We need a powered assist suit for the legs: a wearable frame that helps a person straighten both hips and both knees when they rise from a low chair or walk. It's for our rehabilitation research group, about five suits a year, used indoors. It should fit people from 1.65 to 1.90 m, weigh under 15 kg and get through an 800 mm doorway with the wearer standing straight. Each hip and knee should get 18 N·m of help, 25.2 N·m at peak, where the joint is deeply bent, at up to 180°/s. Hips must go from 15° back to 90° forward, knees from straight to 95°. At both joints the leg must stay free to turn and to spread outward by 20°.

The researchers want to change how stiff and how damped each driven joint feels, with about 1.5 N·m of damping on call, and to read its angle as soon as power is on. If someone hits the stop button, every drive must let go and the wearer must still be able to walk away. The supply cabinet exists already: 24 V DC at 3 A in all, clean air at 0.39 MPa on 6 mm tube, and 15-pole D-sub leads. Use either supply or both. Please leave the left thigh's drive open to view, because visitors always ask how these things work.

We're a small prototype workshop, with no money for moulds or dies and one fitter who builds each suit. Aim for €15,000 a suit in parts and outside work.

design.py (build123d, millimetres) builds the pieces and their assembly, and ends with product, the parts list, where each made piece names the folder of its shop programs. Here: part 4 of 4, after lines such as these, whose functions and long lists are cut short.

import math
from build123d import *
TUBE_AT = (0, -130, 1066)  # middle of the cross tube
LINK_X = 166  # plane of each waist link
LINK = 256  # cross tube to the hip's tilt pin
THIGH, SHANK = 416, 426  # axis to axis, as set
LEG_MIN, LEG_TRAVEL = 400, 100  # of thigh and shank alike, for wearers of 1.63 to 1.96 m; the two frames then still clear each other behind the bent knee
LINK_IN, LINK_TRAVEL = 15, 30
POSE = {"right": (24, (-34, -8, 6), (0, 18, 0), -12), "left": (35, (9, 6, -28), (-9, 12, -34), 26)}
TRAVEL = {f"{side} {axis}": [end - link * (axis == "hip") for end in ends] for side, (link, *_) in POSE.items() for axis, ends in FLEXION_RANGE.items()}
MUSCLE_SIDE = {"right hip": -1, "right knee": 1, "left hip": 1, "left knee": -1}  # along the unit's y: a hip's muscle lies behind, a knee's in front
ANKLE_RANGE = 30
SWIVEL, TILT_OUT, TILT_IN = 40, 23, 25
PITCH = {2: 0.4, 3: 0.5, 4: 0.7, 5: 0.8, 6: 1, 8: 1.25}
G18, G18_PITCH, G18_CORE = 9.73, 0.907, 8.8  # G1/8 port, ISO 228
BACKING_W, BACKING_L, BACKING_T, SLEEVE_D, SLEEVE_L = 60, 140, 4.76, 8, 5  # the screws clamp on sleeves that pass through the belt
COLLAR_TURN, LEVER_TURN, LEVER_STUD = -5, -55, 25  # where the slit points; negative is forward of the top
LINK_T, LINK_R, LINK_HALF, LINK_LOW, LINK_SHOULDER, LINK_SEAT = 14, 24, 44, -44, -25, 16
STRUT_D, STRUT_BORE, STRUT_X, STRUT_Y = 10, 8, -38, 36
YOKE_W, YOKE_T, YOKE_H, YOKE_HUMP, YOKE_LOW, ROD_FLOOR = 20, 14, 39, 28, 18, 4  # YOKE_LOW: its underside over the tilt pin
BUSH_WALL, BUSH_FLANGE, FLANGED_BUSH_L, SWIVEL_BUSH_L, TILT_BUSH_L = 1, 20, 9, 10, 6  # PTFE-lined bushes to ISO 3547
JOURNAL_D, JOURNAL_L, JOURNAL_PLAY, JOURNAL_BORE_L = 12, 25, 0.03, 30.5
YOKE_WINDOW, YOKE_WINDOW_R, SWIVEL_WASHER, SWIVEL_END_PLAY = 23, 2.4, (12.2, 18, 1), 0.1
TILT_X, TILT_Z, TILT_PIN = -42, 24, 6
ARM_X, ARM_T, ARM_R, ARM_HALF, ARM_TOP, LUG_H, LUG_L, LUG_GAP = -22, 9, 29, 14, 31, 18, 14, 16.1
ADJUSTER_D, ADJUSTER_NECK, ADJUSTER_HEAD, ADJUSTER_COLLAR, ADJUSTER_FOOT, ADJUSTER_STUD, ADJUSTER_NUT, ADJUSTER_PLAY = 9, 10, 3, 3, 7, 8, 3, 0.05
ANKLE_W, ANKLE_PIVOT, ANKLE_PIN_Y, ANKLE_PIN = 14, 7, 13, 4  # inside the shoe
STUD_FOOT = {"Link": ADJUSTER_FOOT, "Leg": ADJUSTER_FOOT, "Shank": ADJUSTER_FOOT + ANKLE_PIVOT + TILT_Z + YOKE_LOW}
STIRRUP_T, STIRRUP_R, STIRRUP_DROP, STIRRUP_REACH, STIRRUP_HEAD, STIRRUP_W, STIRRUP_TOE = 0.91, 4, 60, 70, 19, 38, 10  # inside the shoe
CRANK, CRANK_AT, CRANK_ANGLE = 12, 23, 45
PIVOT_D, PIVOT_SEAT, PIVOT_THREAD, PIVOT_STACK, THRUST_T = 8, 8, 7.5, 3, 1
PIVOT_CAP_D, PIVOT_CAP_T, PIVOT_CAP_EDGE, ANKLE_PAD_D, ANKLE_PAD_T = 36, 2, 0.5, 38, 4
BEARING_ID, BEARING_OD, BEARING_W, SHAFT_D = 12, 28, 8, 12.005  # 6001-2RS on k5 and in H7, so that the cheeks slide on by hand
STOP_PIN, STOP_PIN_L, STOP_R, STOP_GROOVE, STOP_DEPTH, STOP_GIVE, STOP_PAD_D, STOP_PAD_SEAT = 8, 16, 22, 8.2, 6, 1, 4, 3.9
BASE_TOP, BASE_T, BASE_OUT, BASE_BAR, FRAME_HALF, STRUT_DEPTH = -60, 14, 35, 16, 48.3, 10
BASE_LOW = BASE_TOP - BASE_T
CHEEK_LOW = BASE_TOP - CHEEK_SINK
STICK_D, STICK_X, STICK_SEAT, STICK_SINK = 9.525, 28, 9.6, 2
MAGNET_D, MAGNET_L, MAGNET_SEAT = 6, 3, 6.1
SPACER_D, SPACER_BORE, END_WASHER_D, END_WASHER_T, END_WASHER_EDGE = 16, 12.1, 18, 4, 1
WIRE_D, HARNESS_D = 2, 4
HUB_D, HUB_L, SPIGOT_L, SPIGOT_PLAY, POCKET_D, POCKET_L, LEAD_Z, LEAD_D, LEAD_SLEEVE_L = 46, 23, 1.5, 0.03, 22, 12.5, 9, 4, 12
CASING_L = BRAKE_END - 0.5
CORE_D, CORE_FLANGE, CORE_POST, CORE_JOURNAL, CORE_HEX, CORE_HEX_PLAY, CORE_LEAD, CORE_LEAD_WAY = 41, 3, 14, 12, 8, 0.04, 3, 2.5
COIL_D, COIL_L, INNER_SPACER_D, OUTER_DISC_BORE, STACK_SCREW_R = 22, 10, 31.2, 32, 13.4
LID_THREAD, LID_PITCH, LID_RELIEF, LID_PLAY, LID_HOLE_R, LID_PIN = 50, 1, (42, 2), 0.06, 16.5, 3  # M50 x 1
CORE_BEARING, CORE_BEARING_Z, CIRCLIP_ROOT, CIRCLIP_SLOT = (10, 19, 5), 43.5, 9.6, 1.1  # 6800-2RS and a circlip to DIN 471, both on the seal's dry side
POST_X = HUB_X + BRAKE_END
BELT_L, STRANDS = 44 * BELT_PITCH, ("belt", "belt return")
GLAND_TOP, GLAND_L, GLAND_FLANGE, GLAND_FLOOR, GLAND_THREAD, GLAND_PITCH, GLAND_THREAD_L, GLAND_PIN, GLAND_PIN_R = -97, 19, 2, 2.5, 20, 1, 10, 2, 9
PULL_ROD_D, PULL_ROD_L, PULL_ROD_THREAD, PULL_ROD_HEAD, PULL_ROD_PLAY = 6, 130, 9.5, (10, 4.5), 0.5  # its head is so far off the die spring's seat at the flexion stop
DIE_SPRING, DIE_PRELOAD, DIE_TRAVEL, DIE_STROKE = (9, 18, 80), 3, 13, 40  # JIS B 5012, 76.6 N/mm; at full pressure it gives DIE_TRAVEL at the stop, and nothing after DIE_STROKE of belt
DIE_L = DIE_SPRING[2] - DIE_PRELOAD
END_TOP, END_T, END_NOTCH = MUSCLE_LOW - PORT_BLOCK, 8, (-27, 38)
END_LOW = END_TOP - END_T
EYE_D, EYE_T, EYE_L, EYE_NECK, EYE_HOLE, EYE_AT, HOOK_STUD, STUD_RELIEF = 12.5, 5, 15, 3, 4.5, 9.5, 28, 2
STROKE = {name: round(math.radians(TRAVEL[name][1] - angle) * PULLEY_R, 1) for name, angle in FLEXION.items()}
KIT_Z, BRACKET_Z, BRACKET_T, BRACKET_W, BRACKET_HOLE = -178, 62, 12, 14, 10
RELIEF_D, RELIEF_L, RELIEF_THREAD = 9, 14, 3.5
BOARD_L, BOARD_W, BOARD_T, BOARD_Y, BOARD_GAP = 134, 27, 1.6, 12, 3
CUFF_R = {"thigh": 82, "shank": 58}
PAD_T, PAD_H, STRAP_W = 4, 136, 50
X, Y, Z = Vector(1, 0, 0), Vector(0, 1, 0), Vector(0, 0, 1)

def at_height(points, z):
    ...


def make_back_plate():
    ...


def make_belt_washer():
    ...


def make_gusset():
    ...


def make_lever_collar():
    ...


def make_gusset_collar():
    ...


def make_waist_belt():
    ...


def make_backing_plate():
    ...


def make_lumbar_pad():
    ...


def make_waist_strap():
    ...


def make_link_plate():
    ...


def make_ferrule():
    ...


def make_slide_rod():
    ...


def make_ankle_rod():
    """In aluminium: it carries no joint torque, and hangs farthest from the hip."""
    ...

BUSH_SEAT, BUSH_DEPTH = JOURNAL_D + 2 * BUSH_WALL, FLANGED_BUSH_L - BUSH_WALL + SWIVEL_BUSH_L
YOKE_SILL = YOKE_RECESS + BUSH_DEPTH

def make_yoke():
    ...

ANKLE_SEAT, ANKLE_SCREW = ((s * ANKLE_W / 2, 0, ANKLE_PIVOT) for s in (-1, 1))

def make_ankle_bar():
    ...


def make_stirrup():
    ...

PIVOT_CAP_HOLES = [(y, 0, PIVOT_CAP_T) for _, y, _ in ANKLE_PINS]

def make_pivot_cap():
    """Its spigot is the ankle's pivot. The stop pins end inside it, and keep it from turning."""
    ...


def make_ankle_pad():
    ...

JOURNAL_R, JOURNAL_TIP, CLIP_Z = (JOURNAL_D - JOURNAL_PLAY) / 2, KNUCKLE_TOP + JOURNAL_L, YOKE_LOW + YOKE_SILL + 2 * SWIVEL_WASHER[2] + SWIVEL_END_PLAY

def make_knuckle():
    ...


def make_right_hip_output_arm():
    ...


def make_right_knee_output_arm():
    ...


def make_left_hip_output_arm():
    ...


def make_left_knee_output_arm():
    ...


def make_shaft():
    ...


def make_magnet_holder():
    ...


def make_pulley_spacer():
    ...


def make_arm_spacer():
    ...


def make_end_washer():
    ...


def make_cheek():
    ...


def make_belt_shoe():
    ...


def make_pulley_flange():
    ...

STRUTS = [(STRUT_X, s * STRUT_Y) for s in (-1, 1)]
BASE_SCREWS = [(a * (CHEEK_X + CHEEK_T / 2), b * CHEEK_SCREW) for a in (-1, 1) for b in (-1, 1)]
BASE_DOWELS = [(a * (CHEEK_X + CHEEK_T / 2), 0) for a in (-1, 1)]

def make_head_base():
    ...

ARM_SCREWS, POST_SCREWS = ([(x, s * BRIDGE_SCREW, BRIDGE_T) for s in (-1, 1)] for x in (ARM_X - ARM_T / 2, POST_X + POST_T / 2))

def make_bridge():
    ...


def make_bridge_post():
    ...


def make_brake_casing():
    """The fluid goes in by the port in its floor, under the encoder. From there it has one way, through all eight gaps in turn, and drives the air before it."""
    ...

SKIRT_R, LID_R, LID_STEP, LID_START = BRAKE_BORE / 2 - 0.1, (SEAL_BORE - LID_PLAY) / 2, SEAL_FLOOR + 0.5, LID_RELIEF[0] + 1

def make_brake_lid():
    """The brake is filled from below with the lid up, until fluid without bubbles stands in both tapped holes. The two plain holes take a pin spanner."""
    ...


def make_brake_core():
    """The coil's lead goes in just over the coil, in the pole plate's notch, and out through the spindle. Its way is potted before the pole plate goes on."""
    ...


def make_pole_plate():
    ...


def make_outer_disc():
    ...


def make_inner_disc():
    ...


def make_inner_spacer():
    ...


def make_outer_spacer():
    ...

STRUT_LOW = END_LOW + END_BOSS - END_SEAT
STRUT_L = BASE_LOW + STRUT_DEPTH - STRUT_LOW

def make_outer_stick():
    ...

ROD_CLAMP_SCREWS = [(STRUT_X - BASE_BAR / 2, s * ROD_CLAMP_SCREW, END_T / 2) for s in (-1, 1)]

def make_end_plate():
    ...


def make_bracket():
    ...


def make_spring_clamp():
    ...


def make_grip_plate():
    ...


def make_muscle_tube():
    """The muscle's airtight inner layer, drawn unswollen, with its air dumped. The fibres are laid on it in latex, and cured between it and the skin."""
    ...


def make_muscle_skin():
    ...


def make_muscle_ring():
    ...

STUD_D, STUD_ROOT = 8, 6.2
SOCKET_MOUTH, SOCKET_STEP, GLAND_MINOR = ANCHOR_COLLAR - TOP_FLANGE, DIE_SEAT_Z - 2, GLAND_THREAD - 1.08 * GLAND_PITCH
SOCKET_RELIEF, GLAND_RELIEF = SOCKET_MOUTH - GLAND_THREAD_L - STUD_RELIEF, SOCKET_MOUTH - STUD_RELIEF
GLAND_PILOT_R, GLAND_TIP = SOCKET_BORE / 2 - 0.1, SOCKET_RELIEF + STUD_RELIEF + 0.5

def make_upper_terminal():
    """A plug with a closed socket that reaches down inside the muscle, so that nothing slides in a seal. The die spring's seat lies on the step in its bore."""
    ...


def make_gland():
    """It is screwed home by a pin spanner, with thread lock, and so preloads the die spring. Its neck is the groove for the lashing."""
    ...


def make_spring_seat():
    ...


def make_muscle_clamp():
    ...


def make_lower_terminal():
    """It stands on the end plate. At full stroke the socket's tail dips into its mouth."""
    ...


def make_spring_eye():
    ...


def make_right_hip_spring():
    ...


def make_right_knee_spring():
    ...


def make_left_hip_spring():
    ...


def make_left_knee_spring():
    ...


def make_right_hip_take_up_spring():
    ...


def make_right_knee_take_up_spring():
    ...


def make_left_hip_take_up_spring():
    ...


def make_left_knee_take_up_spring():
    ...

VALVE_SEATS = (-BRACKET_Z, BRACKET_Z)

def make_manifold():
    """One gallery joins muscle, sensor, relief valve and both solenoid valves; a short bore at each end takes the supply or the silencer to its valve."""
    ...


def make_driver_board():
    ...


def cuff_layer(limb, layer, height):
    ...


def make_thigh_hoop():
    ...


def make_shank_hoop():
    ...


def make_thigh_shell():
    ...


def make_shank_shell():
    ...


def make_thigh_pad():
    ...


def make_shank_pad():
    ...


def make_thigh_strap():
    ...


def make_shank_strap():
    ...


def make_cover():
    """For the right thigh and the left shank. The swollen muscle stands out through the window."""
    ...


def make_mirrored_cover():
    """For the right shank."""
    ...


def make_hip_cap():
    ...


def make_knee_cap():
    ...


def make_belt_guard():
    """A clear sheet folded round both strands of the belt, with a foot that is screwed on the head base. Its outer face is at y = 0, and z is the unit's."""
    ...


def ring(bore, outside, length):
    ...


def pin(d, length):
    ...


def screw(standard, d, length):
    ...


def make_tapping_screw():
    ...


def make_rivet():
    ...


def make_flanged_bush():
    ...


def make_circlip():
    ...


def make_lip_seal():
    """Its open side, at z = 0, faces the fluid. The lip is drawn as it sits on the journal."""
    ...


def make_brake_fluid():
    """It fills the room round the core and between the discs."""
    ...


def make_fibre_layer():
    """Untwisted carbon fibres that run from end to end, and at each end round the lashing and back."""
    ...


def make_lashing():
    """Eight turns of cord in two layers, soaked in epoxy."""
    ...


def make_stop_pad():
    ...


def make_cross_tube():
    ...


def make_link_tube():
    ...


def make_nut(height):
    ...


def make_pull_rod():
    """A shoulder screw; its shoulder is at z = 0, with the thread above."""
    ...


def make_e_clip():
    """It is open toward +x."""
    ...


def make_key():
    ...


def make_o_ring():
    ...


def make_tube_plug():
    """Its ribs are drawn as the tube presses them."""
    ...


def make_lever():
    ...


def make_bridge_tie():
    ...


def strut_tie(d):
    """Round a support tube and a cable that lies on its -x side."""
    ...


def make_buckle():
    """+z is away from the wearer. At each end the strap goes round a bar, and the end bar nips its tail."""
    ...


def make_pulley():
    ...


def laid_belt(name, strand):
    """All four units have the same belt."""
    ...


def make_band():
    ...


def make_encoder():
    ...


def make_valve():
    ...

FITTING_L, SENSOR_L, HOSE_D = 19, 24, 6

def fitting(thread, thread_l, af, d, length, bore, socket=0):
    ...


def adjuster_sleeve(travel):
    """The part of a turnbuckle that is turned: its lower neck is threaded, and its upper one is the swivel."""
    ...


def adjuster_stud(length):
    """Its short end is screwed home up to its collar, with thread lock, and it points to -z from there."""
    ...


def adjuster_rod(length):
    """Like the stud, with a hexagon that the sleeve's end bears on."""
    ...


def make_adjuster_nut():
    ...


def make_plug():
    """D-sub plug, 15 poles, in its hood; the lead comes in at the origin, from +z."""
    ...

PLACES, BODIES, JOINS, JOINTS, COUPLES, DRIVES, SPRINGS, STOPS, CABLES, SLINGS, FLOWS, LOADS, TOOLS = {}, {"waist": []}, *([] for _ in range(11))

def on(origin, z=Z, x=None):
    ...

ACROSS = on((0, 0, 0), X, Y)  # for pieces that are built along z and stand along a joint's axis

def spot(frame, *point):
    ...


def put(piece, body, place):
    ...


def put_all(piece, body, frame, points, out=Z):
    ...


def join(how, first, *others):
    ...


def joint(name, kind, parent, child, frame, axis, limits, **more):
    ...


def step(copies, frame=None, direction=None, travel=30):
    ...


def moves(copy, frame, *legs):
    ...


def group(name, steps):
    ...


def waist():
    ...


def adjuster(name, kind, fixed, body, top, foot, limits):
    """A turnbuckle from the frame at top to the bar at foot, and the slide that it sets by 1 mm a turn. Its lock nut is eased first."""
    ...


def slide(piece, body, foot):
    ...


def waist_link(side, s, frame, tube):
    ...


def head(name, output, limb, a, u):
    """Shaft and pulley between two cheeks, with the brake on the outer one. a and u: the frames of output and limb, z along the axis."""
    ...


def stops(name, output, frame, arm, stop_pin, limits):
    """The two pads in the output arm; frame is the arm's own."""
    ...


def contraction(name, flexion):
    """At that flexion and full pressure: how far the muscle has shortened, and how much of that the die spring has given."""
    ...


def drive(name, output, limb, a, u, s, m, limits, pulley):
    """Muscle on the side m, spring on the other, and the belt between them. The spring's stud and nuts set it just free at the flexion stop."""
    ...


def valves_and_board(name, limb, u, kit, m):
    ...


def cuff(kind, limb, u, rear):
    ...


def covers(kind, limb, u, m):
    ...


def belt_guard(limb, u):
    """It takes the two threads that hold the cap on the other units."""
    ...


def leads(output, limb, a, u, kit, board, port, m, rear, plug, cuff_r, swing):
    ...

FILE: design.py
def unit(side, s, kind, upper, yoke, foot, angles, limits):
    """One drive unit, hung from the yoke at foot. s: 1 on the right, -1 on the left."""
    name, limb = f"{side} {'hip' if kind == 'Thigh' else 'knee'}", f"{side} {kind.lower()}"
    cross, output, lower = f"{name} knuckle", f"{name} output", f"{limb} slide"
    rear, m = -s, MUSCLE_SIDE[name]
    swivel, tilt, swing = angles
    g = foot * Pos(0, 0, -YOKE_LOW) * Rot(0, 0, s * swivel)
    a = g * Rot(0, tilt, 0) * Pos(-TILT_X, 0, -TILT_Z)
    u = a * Rot(s * swing, 0, 0)
    kit = u * Pos(0, 0, KIT_Z) * Rot(90 + 90 * m, 0, 0)  # +y is the spring's side

    washers = [put(piece, body, foot * Pos(0, 0, YOKE_SILL + k * SWIVEL_WASHER[2])) for k, (piece, body) in enumerate((("Swivel washer", upper), ("Swivel shim", upper)))]
    clip, grooved = put("E-clip", cross, foot * Pos(0, 0, CLIP_Z - YOKE_LOW)), a * on((ARM_X, 0, 0), -X, -Y)
    knuckle, arm = put("Knuckle", cross, g), put(f"{name.capitalize()} output arm", output, grooved)
    tilt_pin = put("Dowel 6x28", cross, g * on((0, -ARM_HALF, 0), Y))
    bushes = [put("Tilt bush", output, a * on((TILT_X, k * LUG_GAP / 2, TILT_Z), k * Y)) for k in (-1, 1)]
    join("press", knuckle, tilt_pin)
    join("press", arm, *bushes)
    for word, parent, child, axis, ends, other in (("swivel", upper, cross, s * Z, (-SWIVEL - swivel, SWIVEL - swivel), yoke), ("tilt", cross, output, Y, (-TILT_OUT - tilt, TILT_IN - tilt), arm)):
        joint(f"{name} {word}", "hinge", parent, child, g, axis, ends, holds_by="load")
        STOPS.extend({"joint": f"{name} {word}", "at": end, "between": [knuckle, other]} for end in ends)
    joint(name, "hinge", output, limb, a, s * X, limits)

    base, plate = put("Head base", limb, u * Pos(0, 0, BASE_LOW)), put("End plate", limb, u * Pos(0, 0, END_LOW))
    dowels = put_all("Dowel 3x12", limb, u, at_height(BASE_DOWELS, CHEEK_LOW + 5), -Z)
    struts = put_all("Support tube", limb, u, at_height(STRUTS, STRUT_LOW))
    brackets = [put("Bracket", limb, kit * Pos(0, 0, m * -z)) for z in VALVE_SEATS[::-1]]
    join("press", base, *dowels)
    for holder in (base, plate, *brackets):
        join("glue", holder, *struts)
    next_foot = u * Pos(STRUT_X, 0, TILT_Z + YOKE_LOW - THIGH if kind == "Thigh" else -SHANK - ANKLE_PIVOT)
    drawn_out = (THIGH if kind == "Thigh" else SHANK) - LEG_MIN
    setting = adjuster(f"{limb} length", "Leg" if kind == "Thigh" else kind, limb, lower, u * Pos(STRUT_X, 0, BASE_LOW), next_foot, (-drawn_out, LEG_TRAVEL - drawn_out))
    pulley, stop_pin, head_group = head(name, output, limb, a * ACROSS, u * ACROSS)
    steps = [step(base), step(dowels, u, Z), step(struts, u, -Z), *[step(b, u, -Z, 240) for b in brackets], setting,
             step(put("Outer stick", limb, u * Pos(STICK_X, 0, END_TOP - STICK_SINK)), u, -Z), step(put("Cap screw M5x20", limb, u * Pos(STICK_X, 0, BASE_TOP)), u, Z),
             head_group, step(f"@{name} head", u, Z), *[moves(put("Cap screw M4x20", limb, u * on((x, y, BASE_LOW), -Z)), u, (0, 0, -24), (0, 8 * y, 0)) for x, y in BASE_SCREWS]]
    port, hanging, belting = drive(name, output, limb, a, u, s, m, limits, pulley)
    board, valve_steps, sensor_step = valves_and_board(name, limb, u, kit, m)
    steps += [*valve_steps, *hanging, step(plate, u, -Z, 100), step(put("Cap screw M5x16", limb, u * on((STICK_X, 0, END_LOW), -Z)), u, -Z), *belting, sensor_step]

    outside, bridge = ARM_X - ARM_T, put("Bridge", output, a * Pos(0, 0, ARM_TOP))
    steps += [step(put("Arm spacer", output, a * Pos(ARM_X, 0, 0) * ACROSS), a, -X),
              group(output, [step(arm), step(bushes[0], a, -Y), step(bushes[1], a, Y), stops(name, output, grooved, arm, stop_pin, limits)]), step("@" + output, a, -X),
              step(put("End washer", output, a * on((outside, 0, 0), -X)), a, -X), step(put("Countersunk screw M5x12", output, a * on((outside - END_WASHER_T, 0, 0), -X)), a, -X),
              step(put("Bridge post", output, a * Pos(POST_X, 0, 0) * ACROSS), a, X), step(bridge, a, Z),
              *[step(put_all(piece, output, a * Pos(0, 0, ARM_TOP), points), a, Z) for piece, points in (("Countersunk screw M3x10", ARM_SCREWS), ("Button screw M3x10", POST_SCREWS))],
              step(knuckle, a, -X), step(tilt_pin, a, Y, 35), *cuff(kind, limb, u, rear)]
    plug = u * Pos(-36, rear * (64 if kind == "Thigh" else 76), -250) * Rot(0, 30, 0)
    joint(f"{limb} plug", "ball", limb, f"{limb} plug", plug, Z, None, slack=True)
    ties = leads(output, limb, a, u, kit, board, port, m, rear, plug, CUFF_R[kind.lower()], swing)
    join("tie", bridge, *ties[:2])
    join("tie", struts[rear > 0], *ties[2:])
    steps += [step(put("Plug", f"{limb} plug", plug), plug, -Z), {"put": ties, "in_place": "tied"}]
    # The left thigh's unit stays in view, with a clear guard round its belt.
    steps += belt_guard(limb, u) if (side, kind) == ("left", "Thigh") else covers(kind, limb, u, m)
    bar, sliding = slide("Yoke" if kind == "Thigh" else "Ankle bar", lower, next_foot)
    steps += [*sliding, step(put_all("Button screw M4x16", limb, u * Pos(0, 0, END_LOW), ROD_CLAMP_SCREWS, -X), u, -X, 20)]  # they are eased while the length is set
    return bar, next_foot, [*[step(washer, foot, -X, 22) for washer in washers], group(limb, steps), step("@" + limb, foot, -Z, 35), step(clip, foot, -X, 22)]


def stirrup(side, s, bar, foot, angle):
    upper, body = f"{side} shank slide", f"{side} foot"
    pivot = foot * Pos(-ANKLE_W / 2, 0, ANKLE_PIVOT)
    face = pivot * on((0, 0, 0), -X, -Y)
    crown = face * Pos(0, 0, PIVOT_STACK + PIVOT_CAP_T)
    pins = put_all("Dowel 4x16", upper, crown, [(x, y, -PIVOT_CAP_EDGE) for x, y, _ in PIVOT_CAP_HOLES], -Z)
    plate = put("Stirrup", body, pivot * Rot(s * angle, 0, 0) * on((-THRUST_T, 0, 0), -X, -Y))
    cap_, pad = put("Pivot cap", upper, face * Pos(0, 0, PIVOT_STACK)), put("Ankle pad", upper, crown)
    join("press", bar, *pins)
    join("glue", cap_, pad)
    ends = (-ANKLE_RANGE - angle, ANKLE_RANGE - angle)
    joint(f"{side} ankle", "hinge", upper, body, pivot, s * X, ends, holds_by="load")  # the wearer's foot stands on it
    TOOLS.append({"on": plate, "at": spot(PLACES["Stirrup"][-1], 0, -STIRRUP_DROP, CRANK + STIRRUP_REACH / 2), "payload_kg": 0})  # the suit carries no goods
    STOPS.extend({"joint": f"{side} ankle", "at": end, "between": [plate, pins[0]]} for end in ends)
    return [step(pins, face, Z), step(put("Thrust washer", upper, face), face, Z), step(plate, face, Z),
            step(put("Thrust washer", upper, face * Pos(0, 0, PIVOT_STACK - THRUST_T)), face, Z), step(cap_, face, Z),
            step(put("Countersunk screw M4x12", upper, foot * on(ANKLE_SCREW, X)), foot, X, 15), step(pad, face, Z, 10)]


def leg(side, s, tube):
    link, hip, knee, ankle = POSE[side]
    frame = Pos(*TUBE_AT) * Pos(s * LINK_X, 0, 0) * Rot(link, 0, 0) * Rot(0, 0, 90 - 90 * s)
    yoke, foot, order = waist_link(side, s, frame, tube)
    yoke, foot, thigh = unit(side, s, "Thigh", f"{side} link slide", yoke, foot, hip, [end - hip[2] for end in TRAVEL[f"{side} hip"]])
    bar, foot, shank = unit(side, s, "Shank", f"{side} thigh slide", yoke, foot, knee, [-end - knee[2] for end in TRAVEL[f"{side} knee"][::-1]])
    return [*order, *thigh, *shank, *stirrup(side, s, bar, foot, ankle)]


GAIT = [((34, 8), (-8, 34), 0.7), ((28, 58), (32, 70), 0.5), ((-12, 38), (38, 25), 0.5), ((-12, 38), (32, 5), 0.3), ((35, 75), (25, 50), 0.6), ((40, 15), (-8, 34), 0.6), ((88, 88), (88, 88), 1.2),
        ((93, 97), (93, 97), 0.5), ((30, 58), (28, 52), 1.3)]


def stance(*legs):
    move = {}
    for side, (hip, knee) in zip(POSE, legs):
        link, at_hip, at_knee, _ = POSE[side]
        move |= {f"{side} hip": hip - link - at_hip[2], f"{side} knee": -knee - at_knee[2], f"{side} hip swivel": -at_hip[0], f"{side} hip tilt": -at_hip[1], f"{side} knee swivel": -at_knee[0], f"{side} knee tilt": -at_knee[1]}
        for name, flexion in ((f"{side} hip", hip - link), (f"{side} knee", knee)):
            move |= {f"{name} {part}": round(travel, 2) for part, travel in zip(("muscle end", "spring seat"), contraction(name, flexion))}
    return move


def copies(piece, shape):
    return [place * shape for place in PLACES[piece]]


def made(name, material, finish, **more):
    return {name: {"folder": name.lower().replace(" ", "_").replace("-", "_"), "material": material, "finish": finish, **more}}


def thread(male, d, pitch, start, end):
    return {"male": male, "d": d, "pitch": pitch, "from": list(start), "to": list(end)}


def bought(name, what, material, finish, grams, *threads, **more):
    return {name: {"bought": what, "material": material, "finish": finish, "grams": grams, **({"threads": list(threads)} if threads else {}), **more}}


def turnbuckle(kind, travel, stud_, metal, grams):
    """The parts of one bought unit; grams: of rod, sleeve and stud."""
    what = f"turnbuckle M6 with a swivel end, captive, with lock nut, {travel} travel, stud {stud_} long"

    def m6(male, *spans):
        return [thread(male, 6, PITCH[6], (0, 0, start), (0, 0, end)) for start, end in spans]

    return {**bought(f"{kind} adjuster rod", what, "steel", "blackened steel", grams[0], *m6(True, (0, ADJUSTER_STUD))),
            **bought(f"{kind} adjuster sleeve", what, metal, metal, grams[1], *m6(False, (0, ADJUSTER_NECK))),
            **bought(f"{kind} adjuster stud", what, "steel", "blackened steel", grams[2], *m6(True, (0, ADJUSTER_STUD), (-ADJUSTER_COLLAR, ADJUSTER_HEAD - stud_))),
            **bought(f"{kind} adjuster nut", what, "stainless steel", "stainless steel", 1.4)}


if __name__ == "__main__":
    cross_tube, ORDER = waist()
    ORDER += leg("right", 1, cross_tube) + leg("left", -1, cross_tube)
    # At the shortest setting, the ends of a turnbuckle's rod and stud meet in its sleeve.
    LINK_STUD, LEG_STUD, SHANK_STUD = (plain + ADJUSTER_NECK + ADJUSTER_HEAD + travel for plain, travel in zip(STUD_FOOT.values(), (LINK_TRAVEL, LEG_TRAVEL, LEG_TRAVEL)))
    LINK_ROD, LEG_ROD = LINK - LINK_IN - YOKE_LOW - YOKE_H + LINK_LOW - LINK_STUD, LEG_MIN - TILT_Z - YOKE_LOW - YOKE_H + BASE_LOW - LEG_STUD
    assembly = Compound(children=[
        *copies("Back plate", make_back_plate()),  # Back plate
        *copies("Gusset", make_gusset()),  # Gusset
        *copies("Gusset collar", make_gusset_collar()),  # Gusset collar
        *copies("Lever collar", make_lever_collar()),  # Lever collar
        *copies("Waist belt", make_waist_belt()),  # Waist belt
        *copies("Backing plate", make_backing_plate()),  # Backing plate
        *copies("Belt washer", make_belt_washer()),  # Belt washer
        *copies("Lumbar pad", make_lumbar_pad()),  # Lumbar pad
        *copies("Waist strap", make_waist_strap()),  # Waist strap
        *copies("Link plate", make_link_plate()),  # Link plate
        *copies("Ferrule", make_ferrule()),  # Ferrule
        *copies("Slide rod", make_slide_rod()),  # Slide rod
        *copies("Ankle rod", make_ankle_rod()),  # Ankle rod
        *copies("Yoke", make_yoke()),  # Yoke
        *copies("Ankle bar", make_ankle_bar()),  # Ankle bar
        *copies("Stirrup", make_stirrup()),  # Stirrup
        *copies("Pivot cap", make_pivot_cap()),  # Pivot cap
        *copies("Ankle pad", make_ankle_pad()),  # Ankle pad
        *copies("Knuckle", make_knuckle()),  # Knuckle
        *copies("Right hip output arm", make_right_hip_output_arm()),  # Right hip output arm
        *copies("Right knee output arm", make_right_knee_output_arm()),  # Right knee output arm
        *copies("Left hip output arm", make_left_hip_output_arm()),  # Left hip output arm
        *copies("Left knee output arm", make_left_knee_output_arm()),  # Left knee output arm
        *copies("Shaft", make_shaft()),  # Shaft
        *copies("Magnet holder", make_magnet_holder()),  # Magnet holder
        *copies("Pulley spacer", make_pulley_spacer()),  # Pulley spacer
        *copies("Arm spacer", make_arm_spacer()),  # Arm spacer
        *copies("End washer", make_end_washer()),  # End washer
        *copies("Cheek", make_cheek()),  # Cheek
        *copies("Pulley flange", make_pulley_flange()),  # Pulley flange
        *copies("Belt shoe", make_belt_shoe()),  # Belt shoe
        *copies("Head base", make_head_base()),  # Head base
        *copies("Bridge", make_bridge()),  # Bridge
        *copies("Bridge post", make_bridge_post()),  # Bridge post
        *copies("Brake casing", make_brake_casing()),  # Brake casing
        *copies("Brake lid", make_brake_lid()),  # Brake lid

        *copies("Brake core", make_brake_core()),  # Brake core
        *copies("Pole plate", make_pole_plate()),  # Pole plate
        *copies("Outer disc", make_outer_disc()),  # Outer disc
        *copies("Inner disc", make_inner_disc()),  # Inner disc
        *copies("Outer spacer", make_outer_spacer()),  # Outer spacer
        *copies("Inner spacer", make_inner_spacer()),  # Inner spacer
        *copies("Outer stick", make_outer_stick()),  # Outer stick
        *copies("End plate", make_end_plate()),  # End plate
        *copies("Bracket", make_bracket()),  # Bracket
        *copies("Spring clamp", make_spring_clamp()),  # Spring clamp
        *copies("Grip plate", make_grip_plate()),  # Grip plate
        *copies("Muscle tube", make_muscle_tube()),  # Muscle tube
        *copies("Muscle skin", make_muscle_skin()),  # Muscle skin
        *copies("Muscle ring", make_muscle_ring()),  # Muscle ring
        *copies("Muscle clamp", make_muscle_clamp()),  # Muscle clamp
        *copies("Upper terminal", make_upper_terminal()),  # Upper terminal
        *copies("Gland", make_gland()),  # Gland
        *copies("Spring seat", make_spring_seat()),  # Spring seat
        *copies("Lower terminal", make_lower_terminal()),  # Lower terminal
        *copies("Spring eye", make_spring_eye()),  # Spring eye
        *copies("Right hip spring", make_right_hip_spring()),  # Right hip spring
        *copies("Right knee spring", make_right_knee_spring()),  # Right knee spring
        *copies("Left hip spring", make_left_hip_spring()),  # Left hip spring
        *copies("Left knee spring", make_left_knee_spring()),  # Left knee spring
        *copies("Right hip take-up spring", make_right_hip_take_up_spring()),  # Right hip take-up spring
        *copies("Right knee take-up spring", make_right_knee_take_up_spring()),  # Right knee take-up spring
        *copies("Left hip take-up spring", make_left_hip_take_up_spring()),  # Left hip take-up spring
        *copies("Left knee take-up spring", make_left_knee_take_up_spring()),  # Left knee take-up spring
        *copies("Manifold", make_manifold()),  # Manifold
        *copies("Driver board", make_driver_board()),  # Driver board
        *copies("Thigh hoop", make_thigh_hoop()),  # Thigh hoop
        *copies("Shank hoop", make_shank_hoop()),  # Shank hoop
        *copies("Thigh shell", make_thigh_shell()),  # Thigh shell
        *copies("Shank shell", make_shank_shell()),  # Shank shell
        *copies("Thigh pad", make_thigh_pad()),  # Thigh pad
        *copies("Shank pad", make_shank_pad()),  # Shank pad
        *copies("Thigh strap", make_thigh_strap()),  # Thigh strap
        *copies("Shank strap", make_shank_strap()),  # Shank strap
        *copies("Cover", make_cover()),  # Cover
        *copies("Mirrored cover", make_mirrored_cover()),  # Mirrored cover
        *copies("Hip cap", make_hip_cap()),  # Hip cap
        *copies("Knee cap", make_knee_cap()),  # Knee cap
        *copies("Belt guard", make_belt_guard()),  # Belt guard
        *copies("Cross tube", make_cross_tube()),  # Cross tube
        *copies("Link tube", make_link_tube()),  # Link tube
        *copies("Support tube", ring(STRUT_BORE, STRUT_D, STRUT_L)),  # Support tube
        *copies("Tube plug", make_tube_plug()),  # Tube plug
        *copies("Clamp lever", make_lever()),  # Clamp lever
        *copies("Buckle", make_buckle()),  # Buckle
        *copies("Link adjuster rod", adjuster_rod(LINK_ROD)),  # Link adjuster rod
        *copies("Link adjuster sleeve", adjuster_sleeve(LINK_TRAVEL)),  # Link adjuster sleeve
        *copies("Link adjuster stud", adjuster_stud(LINK_STUD)),  # Link adjuster stud
        *copies("Link adjuster nut", make_adjuster_nut()),  # Link adjuster nut
        *copies("Leg adjuster rod", adjuster_rod(LEG_ROD)),  # Leg adjuster rod
        *copies("Leg adjuster sleeve", adjuster_sleeve(LEG_TRAVEL)),  # Leg adjuster sleeve
        *copies("Leg adjuster stud", adjuster_stud(LEG_STUD)),  # Leg adjuster stud
        *copies("Leg adjuster nut", make_adjuster_nut()),  # Leg adjuster nut
        *copies("Shank adjuster rod", adjuster_rod(LEG_ROD)),  # Shank adjuster rod
        *copies("Shank adjuster sleeve", adjuster_sleeve(LEG_TRAVEL)),  # Shank adjuster sleeve
        *copies("Shank adjuster stud", adjuster_stud(SHANK_STUD)),  # Shank adjuster stud
        *copies("Shank adjuster nut", make_adjuster_nut()),  # Shank adjuster nut
        *copies("Flanged bush", make_flanged_bush()),  # Flanged bush
        *copies("Swivel bush", ring(JOURNAL_D, BUSH_SEAT, SWIVEL_BUSH_L)),  # Swivel bush
        *copies("Tilt bush", ring(TILT_PIN, TILT_PIN + 2 * BUSH_WALL, TILT_BUSH_L)),  # Tilt bush
        *copies("Pulley", make_pulley()),  # Pulley
        *copies("Right hip belt", laid_belt("right hip", "muscle")),  # Right hip belt
        *copies("Right hip belt return", laid_belt("right hip", "spring")),  # Right hip belt return
        *copies("Right knee belt", laid_belt("right knee", "muscle")),  # Right knee belt
        *copies("Right knee belt return", laid_belt("right knee", "spring")),  # Right knee belt return
        *copies("Left hip belt", laid_belt("left hip", "muscle")),  # Left hip belt
        *copies("Left hip belt return", laid_belt("left hip", "spring")),  # Left hip belt return
        *copies("Left knee belt", laid_belt("left knee", "muscle")),  # Left knee belt
        *copies("Left knee belt return", laid_belt("left knee", "spring")),  # Left knee belt return
        *copies("Key", make_key()),  # Key
        *copies("Magnet", pin(MAGNET_D, MAGNET_L)),  # Magnet
        *copies("Encoder", make_encoder()),  # Encoder
        *copies("Lead sleeve", ring(WIRE_D + 0.1, LEAD_D + 0.1, LEAD_SLEEVE_L)),  # Lead sleeve
        *copies("Bearing inner ring", ring(BEARING_ID, 17.1, BEARING_W)),  # Bearing inner ring
        *copies("Bearing outer ring", ring(17.7, BEARING_OD, BEARING_W)),  # Bearing outer ring
        *copies("Core bearing inner ring", ring(CORE_BEARING[0], 12.9, CORE_BEARING[2])),  # Core bearing inner ring
        *copies("Core bearing outer ring", ring(13.3, *CORE_BEARING[1:])),  # Core bearing outer ring
        *copies("Circlip", make_circlip()),  # Circlip
        *copies("Lip seal", make_lip_seal()),  # Lip seal
        *copies("Brake fluid", make_brake_fluid()),  # Brake fluid
        *copies("Brake coil", ring(CORE_POST + 0.1, COIL_D, COIL_L)),  # Brake coil
        *copies("O-ring", make_o_ring()),  # O-ring
        *copies("Stop pad", make_stop_pad()),  # Stop pad
        *copies("Fibre layer", make_fibre_layer()),  # Fibre layer
        *copies("Lashing", make_lashing()),  # Lashing
        *copies("Clamp band", make_band()),  # Clamp band
        *copies("Fill valve", make_valve()),  # Fill valve
        *copies("Vent valve", make_valve()),  # Vent valve
        *copies("Relief valve", fitting(5, RELIEF_THREAD, 10, RELIEF_D, RELIEF_L, 2.5)),  # Relief valve
        *copies("Pressure sensor", fitting(G18, 6, 12, 12, SENSOR_L, 3)),  # Pressure sensor
        *copies("Silencer", fitting(5, 4, 8, 7.5, 12, 2.5)),  # Silencer
        *copies("Large fitting", fitting(G18, 6, 13, 12, FITTING_L, 4, HOSE_D)),  # Large fitting
        *copies("Small fitting", fitting(5, 4, 10, 10, FITTING_L, 2.5, HOSE_D)),  # Small fitting
        *copies("Plug", make_plug()),  # Plug
        *copies("Thigh hook strap", cuff_layer("thigh", "hook strap", STRAP_W)),  # Thigh hook strap
        *copies("Shank hook strap", cuff_layer("shank", "hook strap", STRAP_W)),  # Shank hook strap
        *copies("Board spacer", ring(3.2, 6, BOARD_GAP)),  # Board spacer
        *copies("Belt sleeve", ring(4.3, SLEEVE_D, SLEEVE_L)),  # Belt sleeve
        *copies("Bridge tie", make_bridge_tie()),  # Bridge tie
        *copies("Lead tie", strut_tie(WIRE_D)),  # Lead tie
        *copies("Harness tie", strut_tie(HARNESS_D)),  # Harness tie
        *copies("Thrust washer", ring(PIVOT_D + 0.2, 16, THRUST_T)),  # Thrust washer
        *copies("Swivel washer", ring(*SWIVEL_WASHER)),  # Swivel washer
        *copies("Swivel shim", ring(*SWIVEL_WASHER)),  # Swivel shim
        *copies("E-clip", make_e_clip()),  # E-clip
        *copies("Pull rod", make_pull_rod()),  # Pull rod
        *copies("Die spring", ring(*DIE_SPRING[:2], DIE_L)),  # Die spring
        *copies("Nut", make_nut(6.8)),  # Nut
        *copies("Thin nut", make_nut(4)),  # Thin nut
        *copies("Rivet", make_rivet()),  # Rivet
        *copies("Tapping screw", make_tapping_screw()),  # Tapping screw
        *copies("Belt screw", screw("ISO7380", 4, 14)),  # Belt screw
        *copies("Stack screw", screw("ISO10642", 2, 16)),  # Stack screw
        *copies("Fill plug", screw("ISO10642", 3, 8)),  # Fill plug
        *copies("Dowel 3x12", pin(3, 12)),  # Dowel 3x12
        *copies("Dowel 3x20", pin(3, 20)),  # Dowel 3x20
        *copies("Dowel 4x16", pin(4, 16)),  # Dowel 4x16
        *copies("Dowel 6x28", pin(6, 28)),  # Dowel 6x28
        *copies("Dowel 8x16", pin(STOP_PIN, STOP_PIN_L)),  # Dowel 8x16
        *copies("Cap screw M2x6", screw("ISO4762", 2, 6)),  # Cap screw M2x6
        *copies("Cap screw M3x12", screw("ISO4762", 3, 12)),  # Cap screw M3x12
        *copies("Cap screw M3x16", screw("ISO4762", 3, 16)),  # Cap screw M3x16
        *copies("Cap screw M4x16", screw("ISO4762", 4, 16)),  # Cap screw M4x16
        *copies("Cap screw M4x20", screw("ISO4762", 4, 20)),  # Cap screw M4x20
        *copies("Cap screw M5x16", screw("ISO4762", 5, 16)),  # Cap screw M5x16
        *copies("Cap screw M5x20", screw("ISO4762", 5, 20)),  # Cap screw M5x20
        *copies("Button screw M3x8", screw("ISO7380", 3, 8)),  # Button screw M3x8
        *copies("Button screw M3x10", screw("ISO7380", 3, 10)),  # Button screw M3x10
        *copies("Button screw M3x16", screw("ISO7380", 3, 16)),  # Button screw M3x16
        *copies("Button screw M4x16", screw("ISO7380", 4, 16)),  # Button screw M4x16
        *copies("Countersunk screw M3x10", screw("ISO10642", 3, 10)),  # Countersunk screw M3x10
        *copies("Countersunk screw M4x12", screw("ISO10642", 4, 12)),  # Countersunk screw M4x12
        *copies("Countersunk screw M4x25", screw("ISO10642", 4, 25)),  # Countersunk screw M4x25
        *copies("Countersunk screw M5x12", screw("ISO10642", 5, 12)),  # Countersunk screw M5x12
    ])

    AL, AL_HARD, AL_SHEET, SOFT_STEEL, BLACK = "aluminium 6061-T6", "aluminium 7075-T6", "aluminium 5052-H32", "mild steel S235", "black anodised"
    PURPLE, CARBON = "#2b0f9e glossy paint", "#26211f glossy plastic"
    MADE = [(AL, BLACK, "Gusset", "Gusset collar", "Lever collar", "Link plate", "Ankle bar", "Head base", "Bridge", "Bridge post", "Outer stick", "Bracket", "Manifold", "End washer"),
            (AL_HARD, BLACK, "Back plate", "Ferrule", "Yoke", "Cheek", "End plate", "Spring clamp", "Muscle clamp", "Grip plate", "Ankle rod", "Pulley flange", "Belt shoe"),
            (AL_HARD, BLACK, *[f"{name.capitalize()} output arm" for name in STROKE]),
            (AL_HARD, "aluminium", "Lower terminal"),
            (AL, "aluminium", "Muscle ring", "Pulley spacer", "Arm spacer", "Magnet holder", "Outer spacer", "Inner spacer"),
            (AL_SHEET, BLACK, "Backing plate", "Belt washer", "Thigh hoop", "Shank hoop"),
            ("stainless spring steel 301", "stainless steel", "Stirrup"),
            ("alloy steel 42CrMo4", "blackened steel", "Knuckle", "Shaft", "Slide rod", "Pivot cap", "Spring seat"),
            (SOFT_STEEL, "blackened steel", "Brake core"),
            (SOFT_STEEL, "steel", "Pole plate", "Outer disc", "Inner disc"),
            ("spring steel", "blackened steel", *[f"{name.capitalize()} {kind}" for name in STROKE for kind in ("spring", "take-up spring")]),
            ("rubber NR", "black rubber", "Muscle tube", "Muscle skin"),
            ("FR4", "green", "Driver board"),
            ("ABS", "black glossy plastic", "Thigh shell", "Shank shell"),
            ("foam", "black foam", "Lumbar pad", "Thigh pad", "Shank pad", "Ankle pad"),
            ("fabric", "black fabric", "Waist belt", "Waist strap", "Shank strap"),
            ("fabric", "#141f45 fabric", "Thigh strap"),
            ("polycarbonate", "clear plastic", "Belt guard"),
            ("PA12", PURPLE, "Cover", "Mirrored cover", "Hip cap", "Knee cap")]
    STANDARDS = {"Cap screw": "ISO4762", "Button screw": "ISO7380", "Countersunk screw": "ISO10642"}  # all with a nylon locking patch
    BUSH = ("mild steel strip with sintered bronze and PTFE lining", "tin-plated steel")
    M5_PORT, G18_PORT = thread(True, 5, 0.8, (0, 0, 0), (0, 0, -4)), thread(True, G18, G18_PITCH, (0, 0, 0), (0, 0, -6))
    TIE = "cable tie 2.5 x 100, nylon, 80 N"

    product = {
        "name": "Airsist II lower-limb assist suit",
        "yearly": 5,
        "pieces": {
            **{name: entry for material, finish, *names in MADE for n in names for name, entry in made(n, material, finish).items()},
            **{name: {"bought": f"{STANDARDS[kind]} {size}", "finish": "blackened steel"} for name in PLACES for kind, _, size in [name.rpartition(" ")] if kind in STANDARDS},
            **{name: bought(name, f"hardened dowel pin {d} m6 x {length}, steel, ISO 8734", "hardened steel, 60 HRC", "ground steel", round(0.00617 * d * d * length, 1))[name]
               for d, length in ((3, 12), (3, 20), (4, 16), (6, 28), (8, 16)) for name in [f"Dowel {d}x{length}"]},
            **{name: bought(name, "timing belt ATL5, 16 wide, open, 220 long, reinforced steel cords, 1500 N", "polyurethane rubber", "#e6e0d2 rubber", 6.5, flexible=True)[name]
               for unit_ in STROKE for strand in STRANDS for name in [f"{unit_.capitalize()} {strand}"]},
            **made("Spring eye", "steel C45", "blackened steel", threads=[thread(True, STUD_D, PITCH[STUD_D], (0, 0, -STUD_RELIEF), (0, 0, -HOOK_STUD))]),
            **made("Brake casing", AL, BLACK, threads=[thread(False, LID_THREAD, LID_PITCH, (0, 0, CASING_L), (0, 0, sum(LID_RELIEF)))]),
            **made("Brake lid", AL, BLACK, threads=[thread(True, LID_THREAD, LID_PITCH, (0, 0, CASING_L), (0, 0, LID_START + 1))]),
            **made("Upper terminal", AL_HARD, BLACK, threads=[thread(False, GLAND_THREAD, GLAND_PITCH, (0, 0, SOCKET_MOUTH), (0, 0, SOCKET_MOUTH - GLAND_THREAD_L))]),
            **made("Gland", AL_HARD, BLACK, threads=[thread(True, GLAND_THREAD, GLAND_PITCH, (0, 0, GLAND_RELIEF), (0, 0, GLAND_TIP))]),
            "E-clip": {"bought": "DIN6799 9"}, "Fill plug": {"bought": "ISO10642 M3x8", "material": "stainless steel 316", "finish": "stainless steel"},
            "Nut": {"bought": "ISO4032 M8"}, "Thin nut": {"bought": "ISO4035 M8"}, "O-ring": {"bought": "ORING 44x2", "material": "rubber NBR"},
            "Rivet": {"bought": "RIVET 3x5", "material": "aluminium", "finish": BLACK}, "Tapping screw": {"bought": "TAPPING 2.9x6.5", "finish": "blackened steel"},
            "Belt screw": {"bought": "ISO7380 M4x14", "finish": "stainless steel"}, "Stack screw": {"bought": "ISO10642 M2x16", "material": "stainless steel 316", "finish": "stainless steel"},  # stainless, so that it carries no flux
            "Bearing inner ring": {"bought": "BEARING 6001"}, "Bearing outer ring": {"bought": "BEARING 6001"}, "Core bearing inner ring": {"bought": "BEARING 6800"}, "Core bearing outer ring": {"bought": "BEARING 6800"},
            **bought("Cross tube", "carbon fibre tube 25 x 20, 444 long, drilled at its ends", "carbon fibre", CARBON, 122),
            **bought("Link tube", "carbon fibre tube 10 x 8, 60 long, slit at one end", "carbon fibre", CARBON, 2.6),
            **bought("Support tube", "carbon fibre tube 10 x 8, 255 long", "carbon fibre", CARBON, 11.2),
            **bought("Tube plug", "tube end plug or cap, plug for tube dia. 25 x 1-2.5", "polyethylene", "black plastic", 2.9),
            **bought("Clamp lever", "clamping lever M6 x 25, lever 45 mm", "zinc", "black paint", 39, thread(True, 6, 1, (0, 0, 0), (0, 0, -LEVER_STUD))),
            **bought("Buckle", "side-release buckle 38 mm, a ladder lock at each end", "acetal", "black plastic", 20),
            **turnbuckle("Link", LINK_TRAVEL, LINK_STUD, "stainless steel", (23, 12, 13)),
            **turnbuckle("Leg", LEG_TRAVEL, LEG_STUD, "brass", (31, 28, 26)),
            **turnbuckle("Shank", LEG_TRAVEL, SHANK_STUD, "brass", (31, 28, 37)),
            **bought("Flanged bush", "flanged composite bush 12 x 14 x 9, flange 20", *BUSH, 4),
            **bought("Swivel bush", "wrapped composite bush 12 x 14 x 10", *BUSH, 3.1),
            **bought("Tilt bush", "wrapped composite bush 6 x 8 x 6", *BUSH, 1),
            **bought("Pulley", "timing pulley AT5, 28 teeth, 17 wide, no flanges, bore 12, keyway", "aluminium 7075", "black anodised", 60),
            **bought("Key", "square-ended parallel key DIN6885 B 4 x 4 x 20, steel C45", "steel C45", "steel", 2.5),
            **bought("Magnet", "encoder magnet 6 x 3, NdFeB, diametrically magnetised", "NdFeB", "nickel", 0.6),
            **bought("Encoder", "magnetic on-axis encoder, absolute, 12 bit, SSI, 5 V", "PBT", "black plastic", 5),
            **bought("Lead sleeve", "silicone cable bush 2 x 4 x 12", "silicone", "black rubber", 0.1),
            **bought("Brake coil", "potted solenoid coil 14 x 22 x 10, 24 V 0.25 A", "copper", "copper", 14),
            **bought("Lip seal", "rotary lip seal 12 x 16 x 3, spring-loaded PTFE", "PTFE", "dark grey plastic", 0.5),
            **bought("Circlip", "shaft circlip DIN 471 10 x 1, groove 9.6 x 1.1", "spring steel", "blackened spring steel", 0.4, flexible=True),
            **bought("Brake fluid", "magnetorheological fluid, 40% iron in silicone oil, 4 ml", "silicone oil", "dark grey paint", 14),
            **bought("Stop pad", "polyurethane round cord 4, 90 Shore A, 6 long", "polyurethane rubber", "black rubber", 0.1),
            **bought("Fibre layer", "unidirectional carbon fibre fabric, dry, 200 g/m2, 78 x 240", "carbon fibre fabric", "black fabric", 3.7),
            **bought("Lashing", "aramid cord 0.6, 600 long, 350 N", "aramid cord", "#d8c46a fabric", 0.3),
            **bought("Thigh hook strap", "hook tape 50 wide, nylon, 280 long", "fabric", "black fabric", 5),
            **bought("Shank hook strap", "hook tape 50 wide, nylon, 210 long", "fabric", "black fabric", 4),
            **bought("Clamp band", "worm-drive hose clip 20-32, 9 wide", "stainless steel", "stainless steel", 14),
            **bought("Fill valve", "pneumatic solenoid valve 2/2, flange mount, closed at rest, 24 V DC 4 W, 0.7 MPa", "PPS", "light grey plastic", 35),
            **bought("Vent valve", "pneumatic solenoid valve 2/2, flange mount, open at rest, 24 V DC 4 W, 0.7 MPa", "PPS", "light grey plastic", 35),
            **bought("Relief valve", "miniature pressure relief valve M5, set to 0.42 MPa", "brass", "brass", 7, thread(True, 5, 0.8, (0, 0, 0), (0, 0, -RELIEF_THREAD))),
            **bought("Pressure sensor", "pressure sensor 0 to 1 MPa, G1/8, 24 V, output 1 to 5 V", "stainless steel", "stainless steel", 22, G18_PORT),
            **bought("Silencer", "sintered bronze silencer M5", "bronze", "bronze", 3, M5_PORT),
            **bought("Large fitting", "miniature one-touch tube connector G1/8, 6 mm tube, hexagon 13", "brass", "nickel", 9, G18_PORT),
            **bought("Small fitting", "miniature one-touch tube connector M5, 6 mm tube, hexagon 10", "brass", "nickel", 5, M5_PORT),
            **bought("Plug", "D-sub connector plug, 15 poles, with hood and thumb screws", "ABS", "#d9c7ab plastic", 28),
            **bought("Board spacer", "spacer sleeve 3.2 x 6 x 3, nylon", "PA6", "white plastic", 0.1),
            **bought("Belt sleeve", "aluminium round spacer M4 x 5, plain, outside 8", "aluminium", "aluminium", 0.5),
            **bought("Bridge tie", TIE, "PA66", "#e8d27a plastic", 0.2, flexible=True),
            **bought("Lead tie", TIE, "PA66", "black plastic", 0.2, flexible=True),
            **bought("Harness tie", TIE, "PA66", "black plastic", 0.2, flexible=True),
            **bought("Thrust washer", "PTFE washer 8.2 x 16 x 1", "PTFE", "white plastic", 0.3),
            **bought("Swivel washer", "thrust washer 12.2 x 18 x 1, acetal with PTFE", "acetal", "dark grey plastic", 0.2),
            **bought("Swivel shim", "shim ring 12 x 18 x 1, steel, DIN 988", "steel", "steel", 1.1),
            **bought("Pull rod", "shoulder screw 6 x 130, M5, 12.9", "steel", "blackened steel", 32, thread(True, 5, PITCH[5], (0, 0, 0), (0, 0, PULL_ROD_THREAD))),
            **bought("Die spring", "die spring JIS B 5012 extra heavy, 18 x 9, 80 free, 76.6 N/mm, 1226 N at 64", "spring steel", "brown paint", 77),
        },
        "bodies": BODIES, "joins": JOINS, "joints": JOINTS, "stops": STOPS, "couples": COUPLES, "springs": SPRINGS, "slings": SLINGS, "drives": DRIVES, "tools": TOOLS,
        # Controller, compressor with its regulator and relief valve, and stop button stand in a cabinet; each unit has a plug and an air pigtail of its own.
        # 24 V, 0.6 A a unit, from the cabinet through the stop button, the plug and the black lead (8 x 0.25 mm2) to J1, fuse F1 (1 A) and D4.
        #   Fill and vent valve, 0.17 A each: Q1 and J4, Q3 and J6, red and brown wires. The vent valve is open without power, so the stop button dumps the air.
        #   Brake, 0.25 A, free without power: Q2, J5, white lead over the bridge with a slack bow across the joint.
        #   Pressure sensor, 10 mA: J3, grey lead; its 1 to 5 V go to the plug.
        # 5 V, 15 mA, from U1. Encoder: J2, orange lead; its clock and data go to the plug, and give the angle from the moment that power is on.
        # Air, 0.39 MPa: white pigtail, fill valve, the manifold's gallery, black hose, muscle; back through vent valve and silencer.
        #   With both valves shut, the relief valve on the gallery keeps a muscle that is driven back under 0.42 MPa. The die spring limits the pull, which is then 1275 N at the flexion stop.
        "cables": CABLES,
        "order": ORDER,
        "show": [{"move": stance(right, left), "seconds": seconds} for right, left, seconds in GAIT],
        "stands": False, "mounted": ["Waist belt-1"],
        "spec": {"grams": 12800, "volts": 24, "flows": FLOWS, "loads": LOADS},  # four units of 2.4 kg; waist frame, cuffs and covers are an estimate
    }
